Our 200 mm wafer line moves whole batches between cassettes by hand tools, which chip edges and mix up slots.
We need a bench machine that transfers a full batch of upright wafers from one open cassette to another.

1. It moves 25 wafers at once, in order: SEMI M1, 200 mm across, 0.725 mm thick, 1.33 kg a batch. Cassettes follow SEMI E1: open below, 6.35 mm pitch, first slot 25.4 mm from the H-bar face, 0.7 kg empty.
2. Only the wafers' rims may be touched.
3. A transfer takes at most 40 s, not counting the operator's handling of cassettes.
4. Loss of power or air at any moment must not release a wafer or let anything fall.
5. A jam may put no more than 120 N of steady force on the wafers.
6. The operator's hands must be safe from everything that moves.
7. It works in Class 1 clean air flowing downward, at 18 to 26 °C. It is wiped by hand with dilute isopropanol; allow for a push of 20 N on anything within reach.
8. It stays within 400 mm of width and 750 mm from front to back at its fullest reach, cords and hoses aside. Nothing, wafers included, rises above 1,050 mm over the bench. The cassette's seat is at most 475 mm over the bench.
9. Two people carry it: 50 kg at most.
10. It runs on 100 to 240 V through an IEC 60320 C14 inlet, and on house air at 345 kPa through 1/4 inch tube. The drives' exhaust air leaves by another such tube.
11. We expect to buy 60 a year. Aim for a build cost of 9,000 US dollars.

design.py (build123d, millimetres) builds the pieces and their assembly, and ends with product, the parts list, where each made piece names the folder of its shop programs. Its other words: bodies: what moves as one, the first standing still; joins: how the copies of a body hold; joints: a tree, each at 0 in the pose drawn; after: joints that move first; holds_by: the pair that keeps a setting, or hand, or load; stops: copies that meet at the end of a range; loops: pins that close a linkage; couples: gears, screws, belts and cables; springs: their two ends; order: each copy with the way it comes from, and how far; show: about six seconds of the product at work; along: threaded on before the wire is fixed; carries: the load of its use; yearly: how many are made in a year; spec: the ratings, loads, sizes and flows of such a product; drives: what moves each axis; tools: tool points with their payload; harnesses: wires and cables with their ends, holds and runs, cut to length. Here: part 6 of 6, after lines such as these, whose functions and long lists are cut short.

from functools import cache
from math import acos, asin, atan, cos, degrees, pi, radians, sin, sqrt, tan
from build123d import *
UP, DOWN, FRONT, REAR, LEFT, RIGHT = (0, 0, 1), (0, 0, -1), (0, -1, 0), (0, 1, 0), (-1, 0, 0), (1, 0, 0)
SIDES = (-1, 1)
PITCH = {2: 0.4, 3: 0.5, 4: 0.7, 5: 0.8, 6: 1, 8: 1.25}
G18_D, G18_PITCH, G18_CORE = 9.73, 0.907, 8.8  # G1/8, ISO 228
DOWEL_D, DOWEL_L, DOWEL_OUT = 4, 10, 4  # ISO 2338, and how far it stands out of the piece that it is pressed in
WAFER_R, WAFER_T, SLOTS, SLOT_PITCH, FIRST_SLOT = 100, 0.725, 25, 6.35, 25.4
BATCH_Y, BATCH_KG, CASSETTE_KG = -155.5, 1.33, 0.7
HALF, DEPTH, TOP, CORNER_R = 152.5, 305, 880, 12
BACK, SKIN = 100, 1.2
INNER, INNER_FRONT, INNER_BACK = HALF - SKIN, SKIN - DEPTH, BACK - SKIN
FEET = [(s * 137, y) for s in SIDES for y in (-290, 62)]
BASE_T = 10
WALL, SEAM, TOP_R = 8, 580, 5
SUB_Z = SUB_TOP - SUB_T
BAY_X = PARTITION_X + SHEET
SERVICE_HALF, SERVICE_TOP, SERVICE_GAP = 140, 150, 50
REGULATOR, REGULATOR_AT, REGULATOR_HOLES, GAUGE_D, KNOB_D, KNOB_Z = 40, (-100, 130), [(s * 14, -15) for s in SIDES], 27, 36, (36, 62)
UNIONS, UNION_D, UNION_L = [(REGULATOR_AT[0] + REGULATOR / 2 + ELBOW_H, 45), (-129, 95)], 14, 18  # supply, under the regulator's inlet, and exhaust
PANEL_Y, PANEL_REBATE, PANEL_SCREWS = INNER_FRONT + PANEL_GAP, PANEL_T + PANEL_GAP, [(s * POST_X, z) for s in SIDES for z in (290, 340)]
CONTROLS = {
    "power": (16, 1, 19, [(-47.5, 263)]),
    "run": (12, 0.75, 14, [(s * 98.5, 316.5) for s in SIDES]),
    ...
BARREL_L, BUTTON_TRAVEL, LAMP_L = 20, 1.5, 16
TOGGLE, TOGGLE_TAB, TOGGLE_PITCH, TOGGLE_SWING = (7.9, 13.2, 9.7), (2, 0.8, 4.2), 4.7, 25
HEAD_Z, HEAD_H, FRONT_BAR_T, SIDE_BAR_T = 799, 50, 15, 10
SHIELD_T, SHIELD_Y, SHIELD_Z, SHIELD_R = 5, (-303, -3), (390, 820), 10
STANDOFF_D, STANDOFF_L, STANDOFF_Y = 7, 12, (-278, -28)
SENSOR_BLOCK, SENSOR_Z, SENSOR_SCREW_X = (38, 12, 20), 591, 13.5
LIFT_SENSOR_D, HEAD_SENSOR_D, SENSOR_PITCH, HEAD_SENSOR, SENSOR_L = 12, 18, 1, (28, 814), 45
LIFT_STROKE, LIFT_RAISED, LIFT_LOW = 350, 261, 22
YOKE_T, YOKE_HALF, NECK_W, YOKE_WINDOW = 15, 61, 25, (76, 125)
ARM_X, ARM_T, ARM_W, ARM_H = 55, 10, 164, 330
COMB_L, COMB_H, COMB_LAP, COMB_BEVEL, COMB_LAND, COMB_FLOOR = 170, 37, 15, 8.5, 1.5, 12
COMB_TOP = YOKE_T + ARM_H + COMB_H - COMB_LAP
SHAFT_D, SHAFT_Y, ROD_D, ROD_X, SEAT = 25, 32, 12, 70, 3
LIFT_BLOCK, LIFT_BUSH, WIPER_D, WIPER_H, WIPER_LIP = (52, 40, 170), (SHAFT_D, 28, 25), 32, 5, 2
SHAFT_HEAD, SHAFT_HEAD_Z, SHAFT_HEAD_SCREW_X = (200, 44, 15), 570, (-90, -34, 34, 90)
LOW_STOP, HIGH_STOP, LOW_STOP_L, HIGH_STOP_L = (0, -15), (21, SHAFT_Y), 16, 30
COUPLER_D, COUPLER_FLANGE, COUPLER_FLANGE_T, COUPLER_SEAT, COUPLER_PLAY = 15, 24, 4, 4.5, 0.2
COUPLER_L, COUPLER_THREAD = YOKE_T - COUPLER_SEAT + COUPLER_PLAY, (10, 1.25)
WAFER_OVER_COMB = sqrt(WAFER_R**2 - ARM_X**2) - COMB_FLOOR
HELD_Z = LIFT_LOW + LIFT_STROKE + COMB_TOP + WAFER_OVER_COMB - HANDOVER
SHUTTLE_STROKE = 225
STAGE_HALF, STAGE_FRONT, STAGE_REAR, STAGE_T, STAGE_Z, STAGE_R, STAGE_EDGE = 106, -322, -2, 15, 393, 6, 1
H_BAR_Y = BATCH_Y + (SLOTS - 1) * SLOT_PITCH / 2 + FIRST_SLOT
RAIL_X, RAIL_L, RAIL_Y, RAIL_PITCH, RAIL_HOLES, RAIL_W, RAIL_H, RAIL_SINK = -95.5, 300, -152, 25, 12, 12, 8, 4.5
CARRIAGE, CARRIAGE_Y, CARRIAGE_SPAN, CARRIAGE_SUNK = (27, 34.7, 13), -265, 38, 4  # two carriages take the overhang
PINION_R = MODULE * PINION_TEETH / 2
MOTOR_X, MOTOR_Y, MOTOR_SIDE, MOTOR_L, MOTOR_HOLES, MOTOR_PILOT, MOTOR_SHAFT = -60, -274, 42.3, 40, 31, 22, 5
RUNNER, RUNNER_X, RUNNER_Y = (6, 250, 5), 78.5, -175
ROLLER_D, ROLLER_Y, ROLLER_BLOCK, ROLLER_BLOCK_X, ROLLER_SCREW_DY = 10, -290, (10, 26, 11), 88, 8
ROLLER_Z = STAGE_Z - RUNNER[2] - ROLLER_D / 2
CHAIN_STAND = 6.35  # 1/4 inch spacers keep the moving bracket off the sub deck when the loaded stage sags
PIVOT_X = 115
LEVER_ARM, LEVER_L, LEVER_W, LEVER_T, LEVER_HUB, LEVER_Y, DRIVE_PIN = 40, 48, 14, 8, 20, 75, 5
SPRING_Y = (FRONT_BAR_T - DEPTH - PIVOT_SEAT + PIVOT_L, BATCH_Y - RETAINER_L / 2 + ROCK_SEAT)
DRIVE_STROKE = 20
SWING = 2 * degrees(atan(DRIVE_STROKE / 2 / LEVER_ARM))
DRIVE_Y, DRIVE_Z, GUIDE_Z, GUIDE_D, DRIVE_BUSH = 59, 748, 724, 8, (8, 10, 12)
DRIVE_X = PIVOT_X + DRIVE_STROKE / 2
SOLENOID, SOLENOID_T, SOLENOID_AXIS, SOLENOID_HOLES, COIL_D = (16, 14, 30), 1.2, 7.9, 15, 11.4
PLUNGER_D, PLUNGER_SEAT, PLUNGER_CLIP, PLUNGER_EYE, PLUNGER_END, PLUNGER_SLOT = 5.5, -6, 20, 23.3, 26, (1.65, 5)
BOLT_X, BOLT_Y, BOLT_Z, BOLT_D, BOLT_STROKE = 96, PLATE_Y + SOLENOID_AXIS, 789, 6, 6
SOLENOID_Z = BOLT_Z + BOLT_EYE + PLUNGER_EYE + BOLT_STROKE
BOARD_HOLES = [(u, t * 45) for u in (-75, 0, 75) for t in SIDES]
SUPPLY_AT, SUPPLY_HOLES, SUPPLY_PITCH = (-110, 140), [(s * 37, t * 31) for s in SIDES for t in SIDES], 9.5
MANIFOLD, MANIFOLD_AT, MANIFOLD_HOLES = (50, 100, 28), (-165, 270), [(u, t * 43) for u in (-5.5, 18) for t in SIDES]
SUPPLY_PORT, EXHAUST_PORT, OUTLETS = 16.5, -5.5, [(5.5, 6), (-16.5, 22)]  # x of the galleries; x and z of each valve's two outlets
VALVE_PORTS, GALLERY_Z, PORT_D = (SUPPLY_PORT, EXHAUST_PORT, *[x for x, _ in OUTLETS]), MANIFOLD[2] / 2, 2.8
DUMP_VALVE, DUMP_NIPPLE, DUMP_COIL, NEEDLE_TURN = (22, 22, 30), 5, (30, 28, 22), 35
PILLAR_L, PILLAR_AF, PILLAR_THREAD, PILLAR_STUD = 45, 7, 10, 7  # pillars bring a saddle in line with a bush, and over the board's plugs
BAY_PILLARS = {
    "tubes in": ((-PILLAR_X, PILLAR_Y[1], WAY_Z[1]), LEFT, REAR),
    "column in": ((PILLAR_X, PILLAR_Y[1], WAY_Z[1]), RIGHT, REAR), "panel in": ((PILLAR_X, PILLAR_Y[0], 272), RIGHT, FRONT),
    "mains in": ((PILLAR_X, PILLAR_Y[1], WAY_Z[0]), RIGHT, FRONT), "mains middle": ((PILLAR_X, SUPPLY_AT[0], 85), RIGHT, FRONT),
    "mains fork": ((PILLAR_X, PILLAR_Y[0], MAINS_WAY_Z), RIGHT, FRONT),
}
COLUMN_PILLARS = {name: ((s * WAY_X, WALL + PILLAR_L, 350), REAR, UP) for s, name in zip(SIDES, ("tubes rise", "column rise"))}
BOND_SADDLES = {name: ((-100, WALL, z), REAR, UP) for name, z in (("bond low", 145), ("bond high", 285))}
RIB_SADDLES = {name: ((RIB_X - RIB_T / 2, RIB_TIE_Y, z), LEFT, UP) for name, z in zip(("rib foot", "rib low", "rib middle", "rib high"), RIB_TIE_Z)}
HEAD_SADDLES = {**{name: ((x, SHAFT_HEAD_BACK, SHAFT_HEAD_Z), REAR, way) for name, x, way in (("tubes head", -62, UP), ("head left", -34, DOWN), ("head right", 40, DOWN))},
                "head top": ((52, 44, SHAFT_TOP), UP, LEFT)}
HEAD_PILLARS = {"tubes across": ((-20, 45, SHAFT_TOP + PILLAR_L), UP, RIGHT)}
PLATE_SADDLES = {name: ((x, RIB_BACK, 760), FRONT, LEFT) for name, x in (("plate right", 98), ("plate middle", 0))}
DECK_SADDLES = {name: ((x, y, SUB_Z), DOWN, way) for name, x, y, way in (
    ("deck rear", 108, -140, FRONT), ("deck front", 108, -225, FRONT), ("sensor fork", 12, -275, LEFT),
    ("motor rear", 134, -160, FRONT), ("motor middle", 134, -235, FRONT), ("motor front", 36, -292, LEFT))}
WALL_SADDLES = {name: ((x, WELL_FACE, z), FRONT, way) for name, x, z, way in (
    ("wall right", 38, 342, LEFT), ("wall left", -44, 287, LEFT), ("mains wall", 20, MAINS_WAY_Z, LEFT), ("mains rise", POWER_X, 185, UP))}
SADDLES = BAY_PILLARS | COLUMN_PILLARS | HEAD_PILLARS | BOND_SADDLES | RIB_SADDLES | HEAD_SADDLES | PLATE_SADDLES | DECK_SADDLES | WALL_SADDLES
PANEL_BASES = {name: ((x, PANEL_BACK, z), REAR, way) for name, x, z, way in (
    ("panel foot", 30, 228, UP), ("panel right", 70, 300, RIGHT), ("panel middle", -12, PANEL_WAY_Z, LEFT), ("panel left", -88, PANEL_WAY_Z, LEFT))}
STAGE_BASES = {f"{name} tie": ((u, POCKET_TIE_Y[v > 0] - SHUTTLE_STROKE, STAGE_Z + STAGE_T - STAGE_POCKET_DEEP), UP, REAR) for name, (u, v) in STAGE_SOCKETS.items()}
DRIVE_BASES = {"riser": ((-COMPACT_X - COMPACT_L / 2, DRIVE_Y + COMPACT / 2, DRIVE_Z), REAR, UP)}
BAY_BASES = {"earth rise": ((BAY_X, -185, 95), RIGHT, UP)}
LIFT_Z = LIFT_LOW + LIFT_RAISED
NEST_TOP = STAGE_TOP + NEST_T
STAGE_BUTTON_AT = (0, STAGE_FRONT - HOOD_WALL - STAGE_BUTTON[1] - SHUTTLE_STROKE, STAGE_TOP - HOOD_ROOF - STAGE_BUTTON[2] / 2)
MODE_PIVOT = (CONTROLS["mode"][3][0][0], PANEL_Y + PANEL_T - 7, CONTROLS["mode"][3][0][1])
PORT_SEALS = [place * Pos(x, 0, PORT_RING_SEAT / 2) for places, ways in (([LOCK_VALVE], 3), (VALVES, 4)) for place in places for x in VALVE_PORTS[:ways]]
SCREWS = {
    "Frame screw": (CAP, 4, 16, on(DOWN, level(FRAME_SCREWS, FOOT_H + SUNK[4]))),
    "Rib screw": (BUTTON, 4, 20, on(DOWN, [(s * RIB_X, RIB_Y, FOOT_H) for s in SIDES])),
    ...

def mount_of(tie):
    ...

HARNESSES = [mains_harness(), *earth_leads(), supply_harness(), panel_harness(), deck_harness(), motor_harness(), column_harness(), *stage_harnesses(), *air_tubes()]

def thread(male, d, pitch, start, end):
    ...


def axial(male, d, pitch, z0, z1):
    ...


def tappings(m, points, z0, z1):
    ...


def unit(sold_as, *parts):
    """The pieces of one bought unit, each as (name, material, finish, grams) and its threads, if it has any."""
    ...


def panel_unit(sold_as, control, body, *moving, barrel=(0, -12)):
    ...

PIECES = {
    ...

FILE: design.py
    **unit("push switch with a bar cap 27 x 7, momentary, 24 V 0.1 A, with flying leads", ("Stage switch", "pa6", "black plastic", 3), ("Stage button", "abs", "white plastic", 1)),
    **panel_unit("push switch 16 mm, 24 x 18, latching, two-pole, 5 A 250 V", "power", ("Power switch", "pa6", "black plastic", 9), ("Power button", "pc", "white plastic", 1.5)),
    **panel_unit("push switch 12 mm, square, momentary, 1 NO + 1 NC, 2 A", "run", ("Run switch", "pa6", "black plastic", 5), ("Run button", "pc", "white plastic", 1)),
    **panel_unit("push switch 7 mm, round, momentary, 1 A", "manual", ("Manual switch", "brass", "chrome", 5), ("Manual button", "brass", "chrome", 1)),
    **panel_unit("miniature changeover toggle, M6 bush with loose nut, 3 A", "mode", ("Mode switch", "brass", "nickel", 3.5), ("Mode lever", "brass", "chrome", 0.9), barrel=(0.5, 9)),
    **panel_unit("panel indicator lamp 6 mm, LED, 24 V DC, red, with flying leads", "lamp", ("Lamp", "pc", "#4a1512 plastic", 1.5)),
    **unit("brass board pillar 10 long, 5.5 across flats, tapped M3 through", ("Board pillar", "brass", "brass", 1.8, axial(False, 3, 0.5, 0, 5) + axial(False, 3, 0.5, 10, 5))),
    **unit("enclosed power supply 24 V 50 W, 2.2 A, 99 x 82 x 30", ("Power supply", "aluminium", "aluminium", 230, tappings(3, SUPPLY_HOLES, 0, 2.5)),
           ("Terminal cover", "pc", "clear", 1.5)),
    **unit("IEC appliance inlet C14, 10 A, with fuse, snap-in, 2 mm panel", ("Mains inlet", "pa6", "black plastic", 17)),
    **unit("bare earth ring lug M4, 1 mm2", ("Earth terminal", "copper", "tinned", 1)),
    **unit("bare earth ring lug M3, 1 mm2", ("Bond terminal", "copper", "tinned", 0.7)),
    **unit("snap-in cable bush 22 x 18 for an 8 mm wall, nylon", ("Grommet", "pa6", "black plastic", 1.9)),
    **unit("snap-in cable bush 22 x 18 for a 12 mm wall, nylon", ("Bridge grommet", "pa6", "black plastic", 2.4)),
    **unit("snap-in cable bush 22 x 18 for a 10 mm wall, nylon", ("Chain grommet", "pa6", "black plastic", 2.1)),
    **unit("snap-in cable bush 16 x 13 for a 10 mm wall, nylon", ("Deck grommet", "pa6", "black plastic", 1.2)),
    **unit("plain cable bush 9 x 6 x 6, nylon", ("Lead bush", "pa6", "black plastic", 0.25)),
    **unit("plain cable bush 4 x 3 x 16, nylon", ("Wire bush", "pa6", "black plastic", 0.1)),
    **unit("cable tie saddle 15 x 12, for an M4 screw and ties to 3.6, nylon", ("Tie saddle", "pa66", "white plastic", 0.8)),
    **unit("cable tie base 13 x 13, for bonding, ties to 2.5, nylon", ("Tie base", "pa66", "white plastic", 0.3)),
    **unit(f"hexagon pillar {PILLAR_L} long, {PILLAR_AF} across flats, tapped M4 at both ends, aluminium",
           ("Tie pillar", "aluminium", "aluminium", 4.6, axial(False, 4, PITCH[4], 0, PILLAR_THREAD) + axial(False, 4, PITCH[4], PILLAR_L, PILLAR_L - PILLAR_THREAD))),
    **unit(f"hexagon pillar {PILLAR_L} long, {PILLAR_AF} across flats, M4 stud and tapped M4, aluminium",
           ("Stud pillar", "aluminium", "aluminium", 5.1, axial(True, 4, PITCH[4], 0, -PILLAR_STUD) + axial(False, 4, PITCH[4], PILLAR_L, PILLAR_L - PILLAR_THREAD))),
    **unit("drag chain 5 x 5 inside, R 28, 22 links, with side-mounting end brackets",
           ("Drag chain", "pa6 glass filled", "black plastic", 12), ("Drag chain bracket", "pa6 glass filled", "black plastic", 1.3)),
    **unit(f"round spacer M3 x {CHAIN_STAND}, bore 3.2, outside 6, nylon", ("Bracket spacer", "pa6", "black plastic", 0.15)),
    **unit("round spacer M4 x 12, bore 4.3, outside 8, aluminium", ("Rod lock spacer", "aluminium", "aluminium", 1.2)),
    **unit("round spacer M3 x 3, bore 3.2, outside 6, nylon", ("Stage board spacer", "pa6", "white plastic", 0.07)),
    **unit("sub-base solenoid valve 3/2, normally closed, 18 wide, coil 24 V 1 W, with lead",
           ("Lock valve", "aluminium", "light grey paint", 42), ("Lock valve coil", "pa6 over copper", "black plastic", 16)),
    **unit("sub-base solenoid valve 4/3, exhaust centre, 18 wide, two coils 24 V 1 W, with lead",
           ("Lift valve", "aluminium", "light grey paint", 42), ("Lift valve coils", "pa6 over copper", "black plastic", 32)),
    **unit("sub-base solenoid valve 4/3, spring-centred, exhaust centre, 18 wide, two coils 24 V 1 W, with lead",
           ("Retainer valve", "aluminium", "light grey paint", 42), ("Retainer valve coils", "pa6 over copper", "black plastic", 32)),
    **unit("solenoid valve 3/2, normally closed, G1/8, with outlet nipple and exhaust filter, coil 24 V 3 W, with lead",
           ("Dump valve", "aluminium", "light grey paint", 45, axial(True, G18_D, G18_PITCH, 0, -6) + axial(False, G18_D, G18_PITCH, *[DUMP_NIPPLE + DUMP_VALVE[2] - deep for deep in (0, 8)])),
           ("Dump valve coil", "pa6 over copper", "black plastic", 55)),
    **unit("push-in pneumatic fitting G1/8, 4 mm tube, straight, 10 bar", ("Supply fitting", "brass", "nickel", 13, axial(True, G18_D, G18_PITCH, 0, -6))),
    **unit("swivel push-in elbow G1/8 for 4 mm tube, all metal", ("Regulator elbow", "brass", "nickel", 19, axial(True, G18_D, G18_PITCH, 0, -6))),
    **unit("swivel push-in elbow G1/8 for 4 mm tube, plastic body", ("Lock elbow", "brass and pbt", "light grey plastic", 9, axial(True, G18_D, G18_PITCH, 0, -6))),
    **unit("push-in pneumatic fitting M5, 4 mm tube, straight, 10 bar", ("Lock fitting", "brass", "nickel", 6, axial(True, 5, PITCH[5], 0, -4))),
    **unit("pressure switch G1/8, set to 320 kPa, 24 V, with lead", ("Pressure switch", "brass", "brass", 35, axial(True, G18_D, G18_PITCH, 0, -7))),
    **unit("air filter-regulator G1/8 with gauge, 5 um",
           ("Regulator", "aluminium", "light grey paint", 130, [thread(False, 4, PITCH[4], *[(x, REGULATOR / 2 - deep, z) for deep in (0, 8)]) for x, z in REGULATOR_HOLES]
            + [thread(False, G18_D, G18_PITCH, *[(s * (REGULATOR / 2 - deep), 0, 0) for deep in (0, 8)]) for s in SIDES]),
           ("Regulator knob", "pom", "dark grey plastic", 14), ("Regulator gauge", "pc", "white plastic", 16),
           ("Filter bowl", "pc", "clear", 18), ("Filter element", "pe", "white plastic", 5)),
    **unit("push-in bulkhead union M14 x 1, 1/4 inch to 4 mm tube", ("Air union", "brass", "nickel", 24, axial(True, UNION_D, 1, 0, -14)),
           ("Union nut", "brass", "nickel", 3, axial(False, UNION_D, 1, 0, 4))),
    **unit("push-in bulkhead elbow M14 x 1, 1/4 inch to 4 mm tube", ("Air inlet elbow", "brass", "nickel", 38, axial(True, UNION_D, 1, 0, 13)),
           ("Elbow nut", "brass", "nickel", 3, axial(False, UNION_D, 1, 0, 4))),
}
for name in ("Lower bulkhead screw", "Upper bulkhead screw", "Ear screw", "Pivot screw", "Corner screw", "Sensor block screw",
             "Hood screw", "Stage button screw", "Nest rail screw", "Beam block screw", "Cassette stop screw", "Guard screw", "Neck screw"):
    PIECES[name]["finish"] = "blackened steel"
for name, threads in {
    "Base plate": tappings(6, [LOW_STOP], 0, BASE_T),
    "Shaft head": tappings(6, [(HIGH_STOP[0], 0)], SHAFT_HEAD[2] / 2, -SHAFT_HEAD[2] / 2),
    "Upper bulkhead": [thread(False, HEAD_SENSOR_D, SENSOR_PITCH, *[(HEAD_SENSOR[0], y, HEAD_SENSOR[1] - SEAM) for y in (0, WALL)])],
    "Sensor block": [thread(False, LIFT_SENSOR_D, SENSOR_PITCH, (0, 0, 0), (0, -SENSOR_BLOCK[1], 0))],
    "Rod coupler": axial(False, *COUPLER_THREAD, -COUPLER_FLANGE_T, COUPLER_L),
}.items():
    PIECES[name]["threads"] = threads
for name in ("Switch clip", "Solenoid spring"):
    PIECES[name]["flexible"] = True


def one(*names):
    return [f"{name}-1" for name in names]


def some(name, *numbers):
    return [f"{name}-{n}" for n in numbers]


def both(*names):
    return [copy for name in names for copy in some(name, 1, 2)]


def every(*names):
    return [f"{name}-{n + 1}" for name in names for n in range(len(SCREWS[name][3]))]


def put(names, way, travel):
    return {"put": names, "from": way, "travel": travel}


def screwed(name, *numbers):
    """Steps that drive the screws of this name, or those numbered, each along its own axis."""
    _, _, length, places = SCREWS[name]
    ways = {}
    for n in numbers or range(1, len(places) + 1):
        ways.setdefault(tuple(round(v) for v in places[n - 1].z_axis.direction), []).append(f"{name}-{n}")
    return [put(names, way, length + 2) for way, names in ways.items()]


def reached(way, name, *numbers):
    """Screws that are brought in through an open side of the frame, and driven upward."""
    return {"put": some(name, *numbers), "path": [[0, 0, -SCREWS[name][2] - 6], [HALF * v for v in way]]}


def saddled(*names):
    """Steps that screw down the saddles of these tie points."""
    ways = {}
    for name in names:
        ways.setdefault(SADDLES[name][1], []).append(mount_of(name))
    return [*[put(saddles, way, 10) for way, saddles in ways.items()], *screwed("Tie screw", *[list(SADDLES).index(name) + 1 for name in names])]


def pillared(*names):
    """Steps that stand the pillars of these tie points on their partition."""
    numbers = [list(BAY_PILLARS).index(name) + 1 for name in names]
    return [put(some("Tie pillar", *numbers), BAY_PILLARS[names[0]][1], 10), *screwed("Tie pillar screw", *numbers), *saddled(*names)]


def aside(name, first, *steps):
    return {"group": name, "steps": [{"put": first}, *steps]}


HANDS = (("left", -1, 1), ("right", 1, 2))  # name, side, number of its copies
BUTTONS = [(f"{control} button {n}", f"{control.title()} button-{n}", f"{control.title()} switch-{n}", "frame", (x, PANEL_Y, z))
           for control in ("power", "run", "manual") for n, (x, z) in enumerate(CONTROLS[control][3], 1)]
BUTTONS.append(("stage button", "Stage button-1", "Stage switch-1", "stage", STAGE_BUTTON_AT))
YOKE_DOWELS, GROMMETS = some("Yoke dowel", *range(1, 9)), some("Grommet", 1, 2, 3, 4)
BLOCK_DOWELS, ARM_DOWELS = YOKE_DOWELS[:2], {1: YOKE_DOWELS[2:4], 2: YOKE_DOWELS[4:6]}
LIFT_COMB_WASHERS, HOLD_COMB_WASHERS = some("Comb washer", *range(1, 7)), {1: some("Comb washer", 7, 8, 9), 2: some("Comb washer", 10, 11, 12)}
LIFT_DOWN, LIFT_UP = -LIFT_RAISED, LIFT_STROKE - LIFT_RAISED
SUPPLY_MOUTH, EXHAUST_MOUTH = [[x, INNER_BACK + 10, z] for x, z in UNIONS]
SUPPLY_GALLERY, EXHAUST_GALLERY = [[-BAY_X - GALLERY_Z, MANIFOLD_AT[0] - port, MANIFOLD_AT[1]] for port in (SUPPLY_PORT, EXHAUST_PORT)]


def retainer_steps(hand, s, n):
    return [
        aside(f"{hand} retainer", some("Retainer bar", n),
              put(some("Front bush", n), FRONT, 12), put(some("Retainer spring", n), FRONT, 30), put(some("Retainer shaft", n), REAR, 30), put(some("Cross pin", 2 * n - 1), (s, 0, 0), 22),
              put(some("Retainer comb", n), DOWN, 10), put(HOLD_COMB_WASHERS[n], DOWN, 10), *screwed("Retainer comb screw", 3 * n - 2, 3 * n - 1, 3 * n)),
        put([f"@{hand} retainer"], FRONT, 110),
    ]


def drive_steps(hand, s, n):
    out, inward = (s, 0, 0), (-s, 0, 0)
    return [
        aside(f"{hand} drive block", one(f"{hand.title()} drive block"),
              put(some("Drive bush", 2 * n - 1), LEFT, 14), put(some("Drive bush", 2 * n), RIGHT, 14), put(some("Drive pin", n), REAR, 14)),
        aside(f"{hand} drive", some("Inner block", n),
              put([f"Retainer cylinder-{n}", f"Retainer cylinder rod-{n}", *some("Retainer switch", 2 * n - 1, 2 * n)], inward, 32),
              *screwed("Cylinder screw", 2 * n - 1, 2 * n), put(some("Retainer throttle", 2 * n - 1, 2 * n), DOWN, 6),
              put([f"@{hand} drive block"], out, 10), put(some("Drive shaft", n), out, 70), *screwed("Drive screw", n),
              put(some("Outer block", n), out, 12), *screwed("Drive shaft screw", n)),
        aside(f"{hand} bolt guide", some("Bolt guide", n), put(some("Bolt bush", n), DOWN, 14)),
        aside(f"{hand} bolt", [f"Solenoid{part}-{n}" for part in ("", " coil", " plunger", " spring")],
              put(some("Solenoid bolt", n), DOWN, 10), put(some("Link pin", n), out, 10)),
    ]


ORDER = [
    {"put": one("Base plate")},
    *[put([f"Foot-{n}", f"Foot stud-{n}"], DOWN, 20) for n in range(1, len(FEET) + 1)],
    *screwed("Low stop screw"), put(some("Stop nut", 1), DOWN, 6),
    put(one("Guide shaft", "Guide rod"), UP, 10), *screwed("Shaft screw"), *screwed("Rod screw"),
    aside("lift block", one("Lift block"), put(some("Lift bush", 1), DOWN, 27), put(some("Lift bush", 2), UP, 32), put(some("Shaft wiper", 2), UP, 10), put(BLOCK_DOWELS, DOWN, 10)),
    *[aside(f"{hand} arm", some("Lift arm", n), put(ARM_DOWELS[n], DOWN, 10)) for hand, _, n in HANDS],
    aside("lift", one("Yoke"),
          put(some("Shaft wiper", 1), DOWN, 10), put(YOKE_DOWELS[-2:], UP, 10), *[put([group], UP, 10) for group in ("@lift block", "@left arm", "@right arm")],
          *screwed("Yoke screw"), put(one("Fork"), UP, 10), put(both("Fork washer"), UP, 10), *screwed("Fork screw"),
          put(both("Lift comb"), UP, 20), put(LIFT_COMB_WASHERS[:3], LEFT, 10), put(LIFT_COMB_WASHERS[3:], RIGHT, 10), *screwed("Lift comb screw")),
    put(["@lift"], UP, 300),
    aside("lower bulkhead", one("Lower bulkhead"), put(both("Base dowel"), DOWN, 10)),
    put(["@lower bulkhead"], UP, 640), *screwed("Frame screw"), *screwed("Neck screw"),
    aside("left rib", some("Rib", 1), put(some("Rib dowel", 1, 2, 3), FRONT, 10)),
    aside("right rib", some("Rib", 2), put(some("Rib dowel", 4, 5, 6), FRONT, 10), *saddled(*RIB_SADDLES)),
    put(["@left rib"], REAR, 20), put(["@right rib"], REAR, 20), *screwed("Rib screw"),
    put(one("Shaft head"), UP, 20), *screwed("Lower bulkhead screw"),
    aside("high stop", one("High stop screw"), put(some("Stop nut", 2), DOWN, HIGH_STOP_L)), put(["@high stop"], UP, HIGH_STOP_L),
    put(some("Stud pillar", 1, 2), REAR, 10), put(some("Stud pillar", 3), UP, 10), *saddled(*HEAD_SADDLES, *BOND_SADDLES, *COLUMN_PILLARS, *HEAD_PILLARS),
    put(both("Post"), UP, 10), *screwed("Post screw", 1, 2), put(one("Interlock switch", "Interlock plunger"), LEFT, 10), *screwed("Interlock screw", 1, 2),
    aside("valves", one("Manifold"),
          put(one("Lock fitting"), REAR, 6), put(some("Feed throttle", 1, 3, 5), REAR, 6), put(some("Feed throttle", 2, 4, 6), REAR, 6),
          put(one("Dump valve", "Dump valve coil"), DOWN, 8), put(both("Supply fitting"), DOWN, 8), put(one("Pressure switch"), UP, 8),
          put(some("Port seal", *range(1, len(PORT_SEALS) + 1)), LEFT, 10), put(one("Lock valve", "Lock valve coil"), LEFT, 10), put(one("Lift valve", "Lift valve coils"), LEFT, 35),
          *[put([f"Retainer valve-{n}", f"Retainer valve coils-{n}"], LEFT, 35) for _, _, n in HANDS], *screwed("Valve screw")),
    aside("air bay", one("Air partition"), put(["@valves"], LEFT, 30), *screwed("Air unit screw", 1, 2, 3, 4), *pillared("tubes in")),
    aside("electric bay", one("Electric partition"),
          put(one("Power supply", "Terminal cover"), RIGHT, 30), *screwed("Supply screw"), put(some("Board pillar", *range(1, len(BOARD_HOLES) + 1)), RIGHT, 10), *screwed("Pillar screw"),
          put(one("Control board"), RIGHT, 20), *screwed("Board screw"),
          *pillared("column in", "panel in", "mains in", "mains middle", "mains fork"), put([*map(mount_of, BAY_BASES)], RIGHT, 10)),
    put(["@air bay"], LEFT, 90), put(["@electric bay"], RIGHT, 90), put(some("Wall washer", 1, 2, 3, 4), UP, 10), *screwed("Partition screw", 1, 2, 3, 4),
    aside("well wall", one("Well wall"), *saddled(*WALL_SADDLES), put(some("Tie nut", *range(1, len(WALL_SADDLES) + 1)), REAR, 10)),
    put(["@well wall"], UP, SUB_Z), put(some("Wall washer", 5, 6), UP, 10), *screwed("Well wall screw", 1, 2),
    put(GROMMETS, REAR, 12),
    *[put(some(name, n), UP, 12) for n in (2, 3, 5) for name in ("Earth washer", "Earth terminal", "Earth screw")],

    aside("sub deck", one("Sub deck"),
          put(one("Shuttle motor", "Shuttle motor shaft", "Shuttle brake"), DOWN, 26), *screwed("Motor screw"), put(one("Pinion"), UP, 15), *screwed("Pinion screw"),
          put(one("Roller block"), UP, 10), *screwed("Roller block screw"), put(one("Roller stud", "Roller"), LEFT, 11),
          put(both("Buffer"), UP, 10), *screwed("Buffer screw"), put(both("Slot sensor"), UP, 10), *screwed("Slot sensor screw"),
          put(one("Left comb guard", "Right comb guard"), UP, 10), *screwed("Guard screw"), put(both("Carriage dowel"), UP, 10),
          put(both("Deck dowel"), REAR, 10), put(one("Deck grommet", "Chain grommet"), UP, 14), *saddled(*DECK_SADDLES)),
    {"put": ["@sub deck"], "path": [[0, -DOWEL_OUT - 1, 0], [0, 0, 330]]},
    *screwed("Post screw", 3, 4), *screwed("Sub deck screw"), reached(LEFT, "Partition screw", 5, 6), reached(RIGHT, "Partition screw", 7, 8),
    reached(FRONT, "Well wall screw", 3, 4),
    *[aside(f"{hand} nest rail", some("Nest rail", n), put(some("Nest dowel", n), (-s, 0, 0), 10)) for hand, s, n in HANDS],
    aside("nest", one("Nest plate"),
          put(one("Nest bar"), UP, 10), *screwed("Nest bar screw"), put(["@left nest rail"], UP, 10), put(["@right nest rail"], UP, 10), *screwed("Nest rail screw"),
          put(both("Lead bush"), UP, 10), put(both("Beam block"), UP, 10), *screwed("Beam block screw"),
          put(some("Cassette sensor", 1), RIGHT, 15), put(some("Cassette sensor", 2), LEFT, 15)),
    aside("stage", one("Stage plate"),
          put(some("Stage dowel", 1, 2, 3, 4), DOWN, 10), put(one("Stage rail") + both("Stage carriage"), DOWN, 10), *screwed("Rail screw", *range(1, 10)),
          {**screwed("Rail screw", 10, 11, 12)[0], "aside": {copy: [0, -4 * RAIL_PITCH, 0] for copy in both("Stage carriage")}},
          put(one("Rack", "Runner", "Stage dog"), DOWN, 20), *screwed("Strip screw"), *screwed("Dog screw"), put(both("Flag pin"), DOWN, 10),
          put(one("Button hood"), FRONT, 10), *screwed("Hood screw"), put(one("Wire bush"), FRONT, 35),
          put(one("Stage switch", "Stage button"), DOWN, 12), *screwed("Stage button screw"),
          put(both("Stage board spacer"), UP, 12), put(one("Stage board"), UP, 12), *screwed("Stage board screw"),
          put([*map(mount_of, STAGE_BASES)], UP, 12),
          put(both("Bracket spacer"), DOWN, 10), put(one("Drag chain", "Drag chain bracket"), DOWN, 10), *screwed("Stage bracket screw"),
          put(["@nest"], UP, 10), *screwed("Nest screw"), put(one("Cassette stop"), UP, 20), *screwed("Cassette stop screw")),
    put(one("Carriage pad"), UP, 10), put(["@stage"], UP, 30), reached(FRONT, "Carriage screw", 1, 2, 3, 4), reached(LEFT, "Carriage screw", 5, 6, 7, 8), *screwed("Deck bracket screw"),
    put(both("Deck spacer"), UP, 10), put(one("Left deck"), LEFT, 50), put(one("Right deck"), RIGHT, 50), *screwed("Spacer screw"), *screwed("Deck screw"),
    *screwed("Bond screw"), *[put(one(name), REAR, 10) for name in ("Bond washer", "Bond terminal", "Bond nut")],
    {"put": one("Upper bulkhead"), "path": [[0, -10, 0], [0, 0, 300]]}, *screwed("Upper bulkhead screw"),
    put(one("Sensor block"), FRONT, 10), *screwed("Sensor block screw"),
    put(one("Lift sensor", "Head sensor"), FRONT, 47), put(one("Lift sensor nut"), REAR, 26), put(one("Head sensor nut"), REAR, 37),
    put(both("Bearing block"), FRONT, 10), *screwed("Bearing block screw"), put(both("Rear bush"), FRONT, 12),
    *[step for hand in HANDS for step in retainer_steps(*hand)],
    put(one("Left side bar", "Right side bar"), FRONT, 10), *screwed("Ear screw"),
    aside("front bar", one("Front bar"), put(both("Pivot pin"), REAR, 6), *screwed("Pivot screw")),
    put(["@front bar"], FRONT, 20), *screwed("Corner screw"),
    *[step for hand in HANDS for step in drive_steps(*hand)],
    aside("carriage", one("Carriage plate"),
          put(["@left drive"], REAR, 10), put(["@right drive"], REAR, 10), *screwed("End block screw"),
          put(["@left bolt guide"], REAR, 30), put(["@right bolt guide"], REAR, 30), *screwed("Bolt guide screw"),
          put(["@left bolt"], UP, 75), put(["@right bolt"], UP, 75), put(some("Solenoid washer", 1, 2, 3, 4), FRONT, 10), *screwed("Solenoid screw"),
          *saddled(*PLATE_SADDLES), put([*map(mount_of, DRIVE_BASES)], REAR, 10)),
    put(["@carriage"], REAR, 50), *screwed("Carriage plate screw"),
    put(both("Lever"), REAR, 12), put(some("Cross pin", 2), LEFT, 22), put(some("Cross pin", 4), RIGHT, 22),
    aside("lift cylinder", one("Lift cylinder", "Lift cylinder rod"),
          put(one("Raising regulator", "Lowering regulator"), LEFT, 8), put(one("Lift pressure sensor"), UP, 8), *[put([f"Lift switch-{n}", f"Switch clip-{n}"], RIGHT, 24) for n in (1, 2)],
          put(one("Cylinder bridge"), DOWN, 170), put(one("Nose nut"), DOWN, 160), put(some("Rod lock spacer", 1, 2, 3, 4), DOWN, 10),
          put(one("Rod lock"), DOWN, 150), *screwed("Rod lock screw"),  # tightened with the lock shut, which centres it on the rod
          put(one("Lock elbow"), LEFT, 8), put(one("Rod nut"), DOWN, 24), put(one("Rod washer"), DOWN, 20),
          put(both("Bridge grommet"), UP, 14), put(["Interlock switch-2", "Interlock plunger-2"], UP, 10), *screwed("Interlock screw", 3, 4)),
    {"put": ["@lift cylinder"], "path": [[0, 0, 25], [0, BACK, 0]]}, *screwed("Bridge screw"), put(one("Rod coupler"), DOWN, 18),
    aside("regulator", one("Regulator", "Regulator knob", "Regulator gauge", "Filter bowl", "Filter element"),
          put(some("Regulator elbow", 1), LEFT, 8), put(some("Regulator elbow", 2), RIGHT, 8)),
    aside("service panel", one("Service panel"), put(one("Mains inlet"), REAR, 35), put(one("Air union"), REAR, 20), put(one("Union nut"), FRONT, 18),
          put(one("Air inlet elbow"), FRONT, 20), put(one("Elbow nut"), REAR, 18),
          put(["@regulator"], FRONT, 20), *screwed("Air unit screw", 5, 6)),
    put(["@service panel"], REAR, 40), *screwed("Service screw"),
    *[{"put": one(name), "path": [[0, 0, SERVICE_TOP], [0, 40, 0]]} for name in ("Earth washer", "Earth terminal", "Earth screw")],
    aside("panel", one("Control panel"), *[put([copy], REAR, 12) for copy in ("Earth stud-1", "Earth washer-6", "Earth terminal-6", "Earth nut-1")],
          put([*map(mount_of, PANEL_BASES)], REAR, 10),
          *[put([cap, switch], FRONT, 27) for _, cap, switch, body, _ in BUTTONS if body == "frame"],
          put(one("Lamp"), FRONT, 18), put(one("Power nut", "Lamp nut") + both("Run nut") + some("Manual nut", 1, 2, 3), REAR, 25),
          {"put": one("Mode switch", "Mode lever"), "path": [[0, 9.5, 0], [0, 18, -4]]}, put(one("Mode nut"), FRONT, 20)),
    put(["@panel"], FRONT, 50), *screwed("Panel screw"), *[put(some(name, 4), UP, 12) for name in ("Earth washer", "Earth terminal", "Earth screw")],
    put(one("Cabinet"), FRONT, 570), *screwed("Cabinet front screw"), put(some("Bond washer", 2, 3), LEFT, 10), put(some("Bond washer", 4, 5), RIGHT, 10), *screwed("Cabinet side screw"),
    aside("rear cover", one("Rear cover"), *[put([copy], FRONT, 12) for copy in ("Cover earth stud-1", "Earth washer-7", "Earth terminal-7", "Earth nut-2")]),
    put(["@rear cover"], REAR, 110), *screwed("Cover screw"), *screwed("Back screw"),
    put(some("Standoff", 1, 2, 3, 4), LEFT, 10), put(some("Standoff", 5, 6, 7, 8), RIGHT, 10),
    put(some("Shield", 1), LEFT, 10), put(some("Shield", 2), RIGHT, 10), *screwed("Shield screw"),
]

# Supplies
#   Mains, 100-240 V, 1 A: inlet with a T 2 A fuse of 5 x 20, sheathed cords, two-pole power switch, supply.
#   Earth: inlet to a stud of its own through service panel and base; four more studs bond the supply, the bulkhead, the panel and the rear cover.
#     Each lug has its screw or stud to itself, and lies on a toothed washer; the threads are masked from the anodising.
#     The cabinet carries nothing electric, and is bonded to the base by four screws on toothed washers.
#   24 V, 2.2 A: supply to the board's supply socket and its 2 A fuse; the board makes its own 5 V.
#   24 V for motion: through two force-guided relays in series, one for each run button, which the interlocks of cabinet and rear cover feed; cabinet, cover.
#     A third lets them pull in only if both had dropped, and both buttons were let go and are then pressed within 0.5 s.
#   Air, 345 kPa: inlet elbow, filter-regulator, dump valve, manifold; the exhaust returns to the union beside it.
#   Without 24 V for motion the dump valve vents the manifold, as the pressure switch proves, and all four valves vent their lines.
#   Both ends of the lift cylinder are then open to the exhaust, the rod lock's spring holds the lift, and the motor's brake holds the stage with 33 N.
#   The lift has a regulator of its own on each port. Its feed throttle sets the speed upward, so that the pressure under the piston follows the load.
#   The throttles on the cylinders set the other speeds, and the feed throttles soften the start.
# Loads, each with its drive on the board and the socket of its cable
#   Shuttle motor, 1.2 A a phase, behind the relays: stepper driver; motor.
#   Shuttle brake, 5 W, behind the relays: a transistor and a diode; brake.
#   Dump valve, 3 W, straight from the relays; dump valve.
#   Seven valve coils, 1 W each, behind the relays: a transistor and a diode each; lock valve, lift valve, left valve, right valve.
#   Two bolt solenoids, 5 W each, behind the relays: a transistor and a diode each; left bolt, right bolt.
#   Lamp: a transistor; lamp.
# Inputs, 24 V, each through a divider and filter, and with a socket of its name
#   Panel: left run, right run, mode, lift button, shuttle button, comb button. In manual mode a button picks its axis, and the run buttons move it.
#   Under the deck: shuttle out, shuttle in, pressure.
#   Column: lift down, lift up, lift wafer, head wafer, left closed, left open, right closed, right open; and lift pressure, 1 to 5 V, to an analogue input.
#   Cassette beam and stage button: stage, by the stage board and the drag chain under the right deck.
# The power button is the emergency off: it cuts both poles ahead of the supply.
# The controller's program is no part of this design. It must move the stage only with the lift down, and open loaded retainers only with the lift up.
# It presses a drive home before it lifts the bolt, and proves the dropped bolts by trying to open while the lift still carries the batch.
# It frees the stage's brake only while the motor is fed and the lift is down, and the rod lock only once the pressure under the piston carries the lift.
# The lift's running pressure is taught with a full batch on the combs, so that picking up the wafers is not taken for a jam.
# A rise of 20 kPa (14 N) over that pressure before the upper switch is a jam: it vents and locks the lift, which is then lowered in manual mode.


def transfer(travel):
    """The stage runs in and the lift rises; the bolts lift, the drives move, the bolts drop; the lift sinks and the stage runs out."""
    retainers = [{"move": {f"{hand} {part}": value for hand, _, _ in HANDS}, "seconds": seconds}
                 for part, value, seconds in (("bolt", BOLT_STROKE, 0.1), ("drive", travel, 0.4), ("bolt", 0, 0.1))]
    return [{"move": {"shuttle": SHUTTLE_STROKE}, "seconds": 0.6}, {"move": {"lift": LIFT_UP}, "seconds": 0.6}, *retainers,
            {"move": {"lift": LIFT_DOWN}, "seconds": 0.6}, {"move": {"shuttle": 0}, "seconds": 0.5}]


product = {
    "name": "Batch wafer transfer machine, 25 x 200 mm",
    "yearly": 60,
    "pieces": PIECES,
    "bodies": {
        "frame": one("Base plate"),
        "lift": one("Yoke", "Lift block", "Fork", "Lift cylinder rod", "Rod coupler", "Rod washer", "Rod nut") + both("Lift bush", "Shaft wiper", "Lift arm", "Lift comb")
        + YOKE_DOWELS + LIFT_COMB_WASHERS + both("Fork washer") + every("Yoke screw", "Fork screw", "Lift comb screw"),
        "stage": one("Stage plate", "Nest plate", "Nest bar", "Cassette stop", "Button hood", "Stage switch", "Stage rail", "Rack", "Runner", "Stage dog")
        + one("Stage board", "Wire bush", "Drag chain bracket") + both("Bracket spacer", "Stage bracket screw") + [*map(mount_of, STAGE_BASES)] + some("Stage dowel", 1, 2, 3, 4)
        + both("Nest rail", "Nest dowel", "Beam block", "Cassette sensor", "Flag pin", "Lead bush", "Stage board spacer", "Stage board screw")
        + every("Rail screw", "Strip screw", "Dog screw", "Nest screw", "Nest bar screw", "Nest rail screw", "Beam block screw", "Cassette stop screw", "Hood screw", "Stage button screw"),
        "pinion": one("Shuttle motor shaft", "Pinion", "Pinion screw"),
        "roller": one("Roller"),
        **{f"{hand} retainer": [f"{name}-{n}" for name in ("Retainer bar", "Retainer comb", "Retainer shaft", "Lever", "Front bush")]
           + some("Cross pin", 2 * n - 1, 2 * n) + HOLD_COMB_WASHERS[n] + some("Retainer comb screw", 3 * n - 2, 3 * n - 1, 3 * n) for hand, _, n in HANDS},
        **{f"{hand} drive": one(f"{hand.title()} drive block") + [f"{name}-{n}" for name in ("Drive pin", "Drive screw", "Retainer cylinder rod")]
           + some("Drive bush", 2 * n - 1, 2 * n) for hand, _, n in HANDS},
        **{f"{hand} bolt": [f"{name}-{n}" for name in ("Solenoid plunger", "Link pin", "Solenoid bolt")] for hand, _, n in HANDS},
        **{name: [cap] for name, cap, *_ in BUTTONS},
        "mode lever": one("Mode lever"),
    },
    # Under "press", the m6 dowels are driven lightly into H7 holes and shut in
    "joins": [
        *[[clip, "Lift cylinder-1", "clamp"] for clip in both("Switch clip")],
        *[[copy, holder, "press"] for holder, pressed in {
            "Lower bulkhead-1": both("Base dowel"), "Rib-1": some("Rib dowel", 1, 2, 3), "Rib-2": some("Rib dowel", 4, 5, 6), "Sub deck-1": both("Deck dowel", "Carriage dowel"),
            "Yoke-1": YOKE_DOWELS[-2:] + some("Shaft wiper", 1), "Lift block-1": BLOCK_DOWELS + both("Lift bush") + some("Shaft wiper", 2),
            "Lift arm-1": ARM_DOWELS[1], "Lift arm-2": ARM_DOWELS[2],
            "Stage plate-1": both("Flag pin") + some("Stage dowel", 1, 2, 3, 4) + one("Wire bush"), "Nest plate-1": both("Lead bush")}.items() for copy in pressed],
        # Tie bases are bonded with two-part epoxy, where a screw would show outside, enter a bought unit or stand in the way of what moves
        *[[mount_of(name), holder, "glue"] for holder, bases in (("Control panel-1", PANEL_BASES), ("Stage plate-1", STAGE_BASES),
                                                                 ("Retainer cylinder-1", DRIVE_BASES), ("Electric partition-1", BAY_BASES)) for name in bases],
        ["Earth stud-1", "Control panel-1", "weld"], ["Rear cover-1", "Cover earth stud-1", "weld"],
        *[[copy, holder, "snap"] for holder, snapped in {"Service panel-1": one("Mains inlet"), "Lower bulkhead-1": GROMMETS,
                                                        "Cylinder bridge-1": both("Bridge grommet"), "Sub deck-1": one("Deck grommet", "Chain grommet")}.items() for copy in snapped],
        *[join for hand, _, n in HANDS for join in (
            [f"Front bush-{n}", f"Retainer bar-{n}", "press"], [f"Rear bush-{n}", f"Bearing block-{n}", "press"],
            [f"Cross pin-{2 * n - 1}", f"Retainer bar-{n}", "press"], [f"Cross pin-{2 * n}", f"Lever-{n}", "press"],
            [f"Nest dowel-{n}", f"Nest rail-{n}", "press"], [f"Bolt bush-{n}", f"Bolt guide-{n}", "press"], [f"Link pin-{n}", f"Solenoid plunger-{n}", "press"],
            *[[pin, f"Retainer shaft-{n}", "press"] for pin in some("Cross pin", 2 * n - 1, 2 * n)],
            *[[part, f"{hand.title()} drive block-1", "press"] for part in some("Drive bush", 2 * n - 1, 2 * n) + some("Drive pin", n)])],
    ],
    "joints": [
        {"name": "lift", "type": "slide", "on": "frame", "moves": "lift", "at": [0, SHAFT_Y, LIFT_Z + YOKE_T + LIFT_BLOCK[2] / 2], "axis": UP, "range": [LIFT_DOWN, LIFT_UP]},
        {"name": "shuttle", "type": "slide", "on": "frame", "moves": "stage", "at": [RAIL_X, CARRIAGE_Y, STAGE_Z - 6], "axis": REAR, "range": [0, SHUTTLE_STROKE], "after": {"lift": LIFT_DOWN}},
        {"name": "pinion", "type": "hinge", "on": "frame", "moves": "pinion", "at": [MOTOR_X, MOTOR_Y, SUB_Z], "axis": UP},
        {"name": "roller", "type": "hinge", "on": "frame", "moves": "roller", "at": [RUNNER_X, ROLLER_Y, ROLLER_Z], "axis": LEFT},
        *[joint for hand, s, _ in HANDS for joint in (
            {"name": f"{hand} bolt", "type": "slide", "on": "frame", "moves": f"{hand} bolt", "at": [s * BOLT_X, BOLT_Y, SOLENOID_Z], "axis": UP, "range": [0, BOLT_STROKE]},
            {"name": f"{hand} drive", "type": "slide", "on": "frame", "moves": f"{hand} drive", "at": [s * DRIVE_X, DRIVE_Y, GUIDE_Z], "axis": [-s, 0, 0],
             "range": [0, DRIVE_STROKE], "after": {f"{hand} bolt": BOLT_STROKE}},
            {"name": f"{hand} retainer", "type": "hinge", "on": "frame", "moves": f"{hand} retainer", "at": [s * PIVOT_X, BATCH_Y, HEAD_Z], "axis": [0, s, 0]})],
        *[{"name": name, "type": "slide", "on": body, "moves": name, "at": at, "axis": REAR, "range": [0, BUTTON_TRAVEL]} for name, _, _, body, at in BUTTONS],
        {"name": "mode lever", "type": "hinge", "on": "frame", "moves": "mode lever", "at": MODE_PIVOT, "axis": RIGHT, "range": [0, TOGGLE_SWING], "holds_by": one("Mode lever", "Mode switch")},
    ],
    "loops": [{"type": "slot", "between": [f"{hand} retainer", f"{hand} drive"], "at": [s * DRIVE_X, LEVER_Y, HEAD_Z - LEVER_ARM], "axis": REAR,
               "along": [s * sin(radians(SWING / 2)), 0, -cos(radians(SWING / 2))]} for hand, s, _ in HANDS],
    "couples": [
        {"follows": "pinion", "drive": "shuttle", "ratio": -degrees(1 / PINION_R), "between": one("Pinion", "Rack")},
        {"follows": "roller", "drive": "shuttle", "between": one("Roller", "Runner"), "friction": True},
    ],
    "stops": [
        {"joint": "lift", "at": LIFT_DOWN, "between": one("Yoke", "Low stop screw")},
        {"joint": "lift", "at": LIFT_UP, "between": one("Lift block", "High stop screw")},
        {"joint": "shuttle", "at": 0, "between": ["Stage dog-1", "Buffer-1"]},
        {"joint": "shuttle", "at": SHUTTLE_STROKE, "between": ["Stage dog-1", "Buffer-2"]},
        *[{"joint": f"{hand} drive", "at": at, "between": [f"{hand.title()} drive block-1", f"{block}-{n}"]}
          for hand, _, n in HANDS for at, block in ((0, "Outer block"), (DRIVE_STROKE, "Inner block"))],
        *[{"joint": f"{hand} bolt", "at": at, "between": [f"{moving}-{n}", f"{fixed}-{n}"]}
          for hand, _, n in HANDS for at, moving, fixed in ((0, "Solenoid bolt", "Bolt guide"), (BOLT_STROKE, "Solenoid plunger", "Solenoid"))],
    ],
    "springs": [{"copy": f"Solenoid spring-{n}", "from": [f"{hand} bolt", [s * BOLT_X, BOLT_Y, SOLENOID_Z - BOLT_STROKE - PLUNGER_CLIP]],
                 "to": ["frame", [s * BOLT_X, BOLT_Y, SOLENOID_Z - SOLENOID[2] / 2]]} for hand, s, n in HANDS]
    + [{"copy": f"Retainer spring-{n}", "from": ["frame", [s * PIVOT_X, SPRING_Y[0], HEAD_Z]], "to": [f"{hand} retainer", [s * PIVOT_X, SPRING_Y[1], HEAD_Z]]} for hand, s, n in HANDS],
    # The lift pulls at 220 kPa and the drives at 345, and are rated less their friction. The stepper is rated at half its holding torque, and peaks at 0.7 of it in microsteps.
    # The lift's brake is the rod lock; the dropped bolts lock the drives at either end
    "drives": [
        {"joint": "lift", "by": one("Lift cylinder", "Lift cylinder rod"), "rated": 132, "peak": 152, "speed": 90, "brake": True},
        {"joint": "shuttle", "by": one("Shuttle motor", "Shuttle motor shaft"), "rated": 17, "peak": 24, "speed": 100, "brake": True},
        *[{"joint": f"{hand} drive", "by": [f"Retainer cylinder-{n}", f"Retainer cylinder rod-{n}"], "rated": 44, "peak": 52, "speed": 30, "brake": False} for hand, _, n in HANDS],
        *[{"joint": f"{hand} bolt", "by": [f"Solenoid-{n}", f"Solenoid plunger-{n}"], "rated": 1.3, "peak": 8, "speed": 60, "brake": False} for hand, _, n in HANDS],
    ],
    "tools": [
        {"on": "Lift comb-2", "at": [ARM_X, BATCH_Y, LIFT_Z + COMB_TOP - COMB_FLOOR], "payload_kg": BATCH_KG},
        {"on": "Nest plate-1", "at": [0, BATCH_Y - SHUTTLE_STROKE, NEST_TOP], "payload_kg": BATCH_KG + CASSETTE_KG},
    ],
    "carries": [{"on": one("Nest plate"), "newtons": round(9.81 * (BATCH_KG + CASSETTE_KG))},
                *[{"on": both(combs), "newtons": round(9.81 * BATCH_KG)} for combs in ("Lift comb", "Retainer comb")]],
    "harnesses": HARNESSES,
    "order": ORDER,
    "show": [
        {"move": {"run button 1": BUTTON_TRAVEL, "run button 2": BUTTON_TRAVEL}, "seconds": 0.1}, {"move": {"lift": LIFT_DOWN}, "seconds": 0.5},
        *transfer(DRIVE_STROKE), *transfer(0), {"move": {"run button 1": 0, "run button 2": 0}, "seconds": 0.1},
    ],
    "spec": {"size": [2 * (HALF + STANDOFF_L + SHIELD_T), None, TOP], "grams": 43000, "wafer": 2 * WAFER_R, "volts": 230, "watts": 50, "bar": 3.45, "range_c": [18, 26],
             "work": [{"drive": f"{hand} drive", "by": "fluid", "out": f"{hand} retainer", "travel": round(SWING), "newtons": 560, "rated": 44} for hand, _, _ in HANDS],
             "flows": [{"of": "air", "bar": 3.45, "in": SUPPLY_MOUTH, "out": SUPPLY_GALLERY, "bore": 2.5},
                       {"of": "air", "bar": 3.45, "in": EXHAUST_GALLERY, "out": EXHAUST_MOUTH, "bore": 2.5}],
             "mates": [["Nest plate-1", "open cassette 200"], ["Cassette stop-1", "cassette H-bar end"], ["Mains inlet-1", "IEC 60320 C14"],
                       *[[copy, "wafer slots 200", [0, H_BAR_Y, z], FRONT] for copy, z in (("Lift comb-1", LIFT_Z + COMB_TOP + WAFER_OVER_COMB), ("Retainer comb-1", HELD_Z))],
                       *[[copy, "quick coupling 6.35"] for copy in one("Air inlet elbow", "Air union")]]},
}
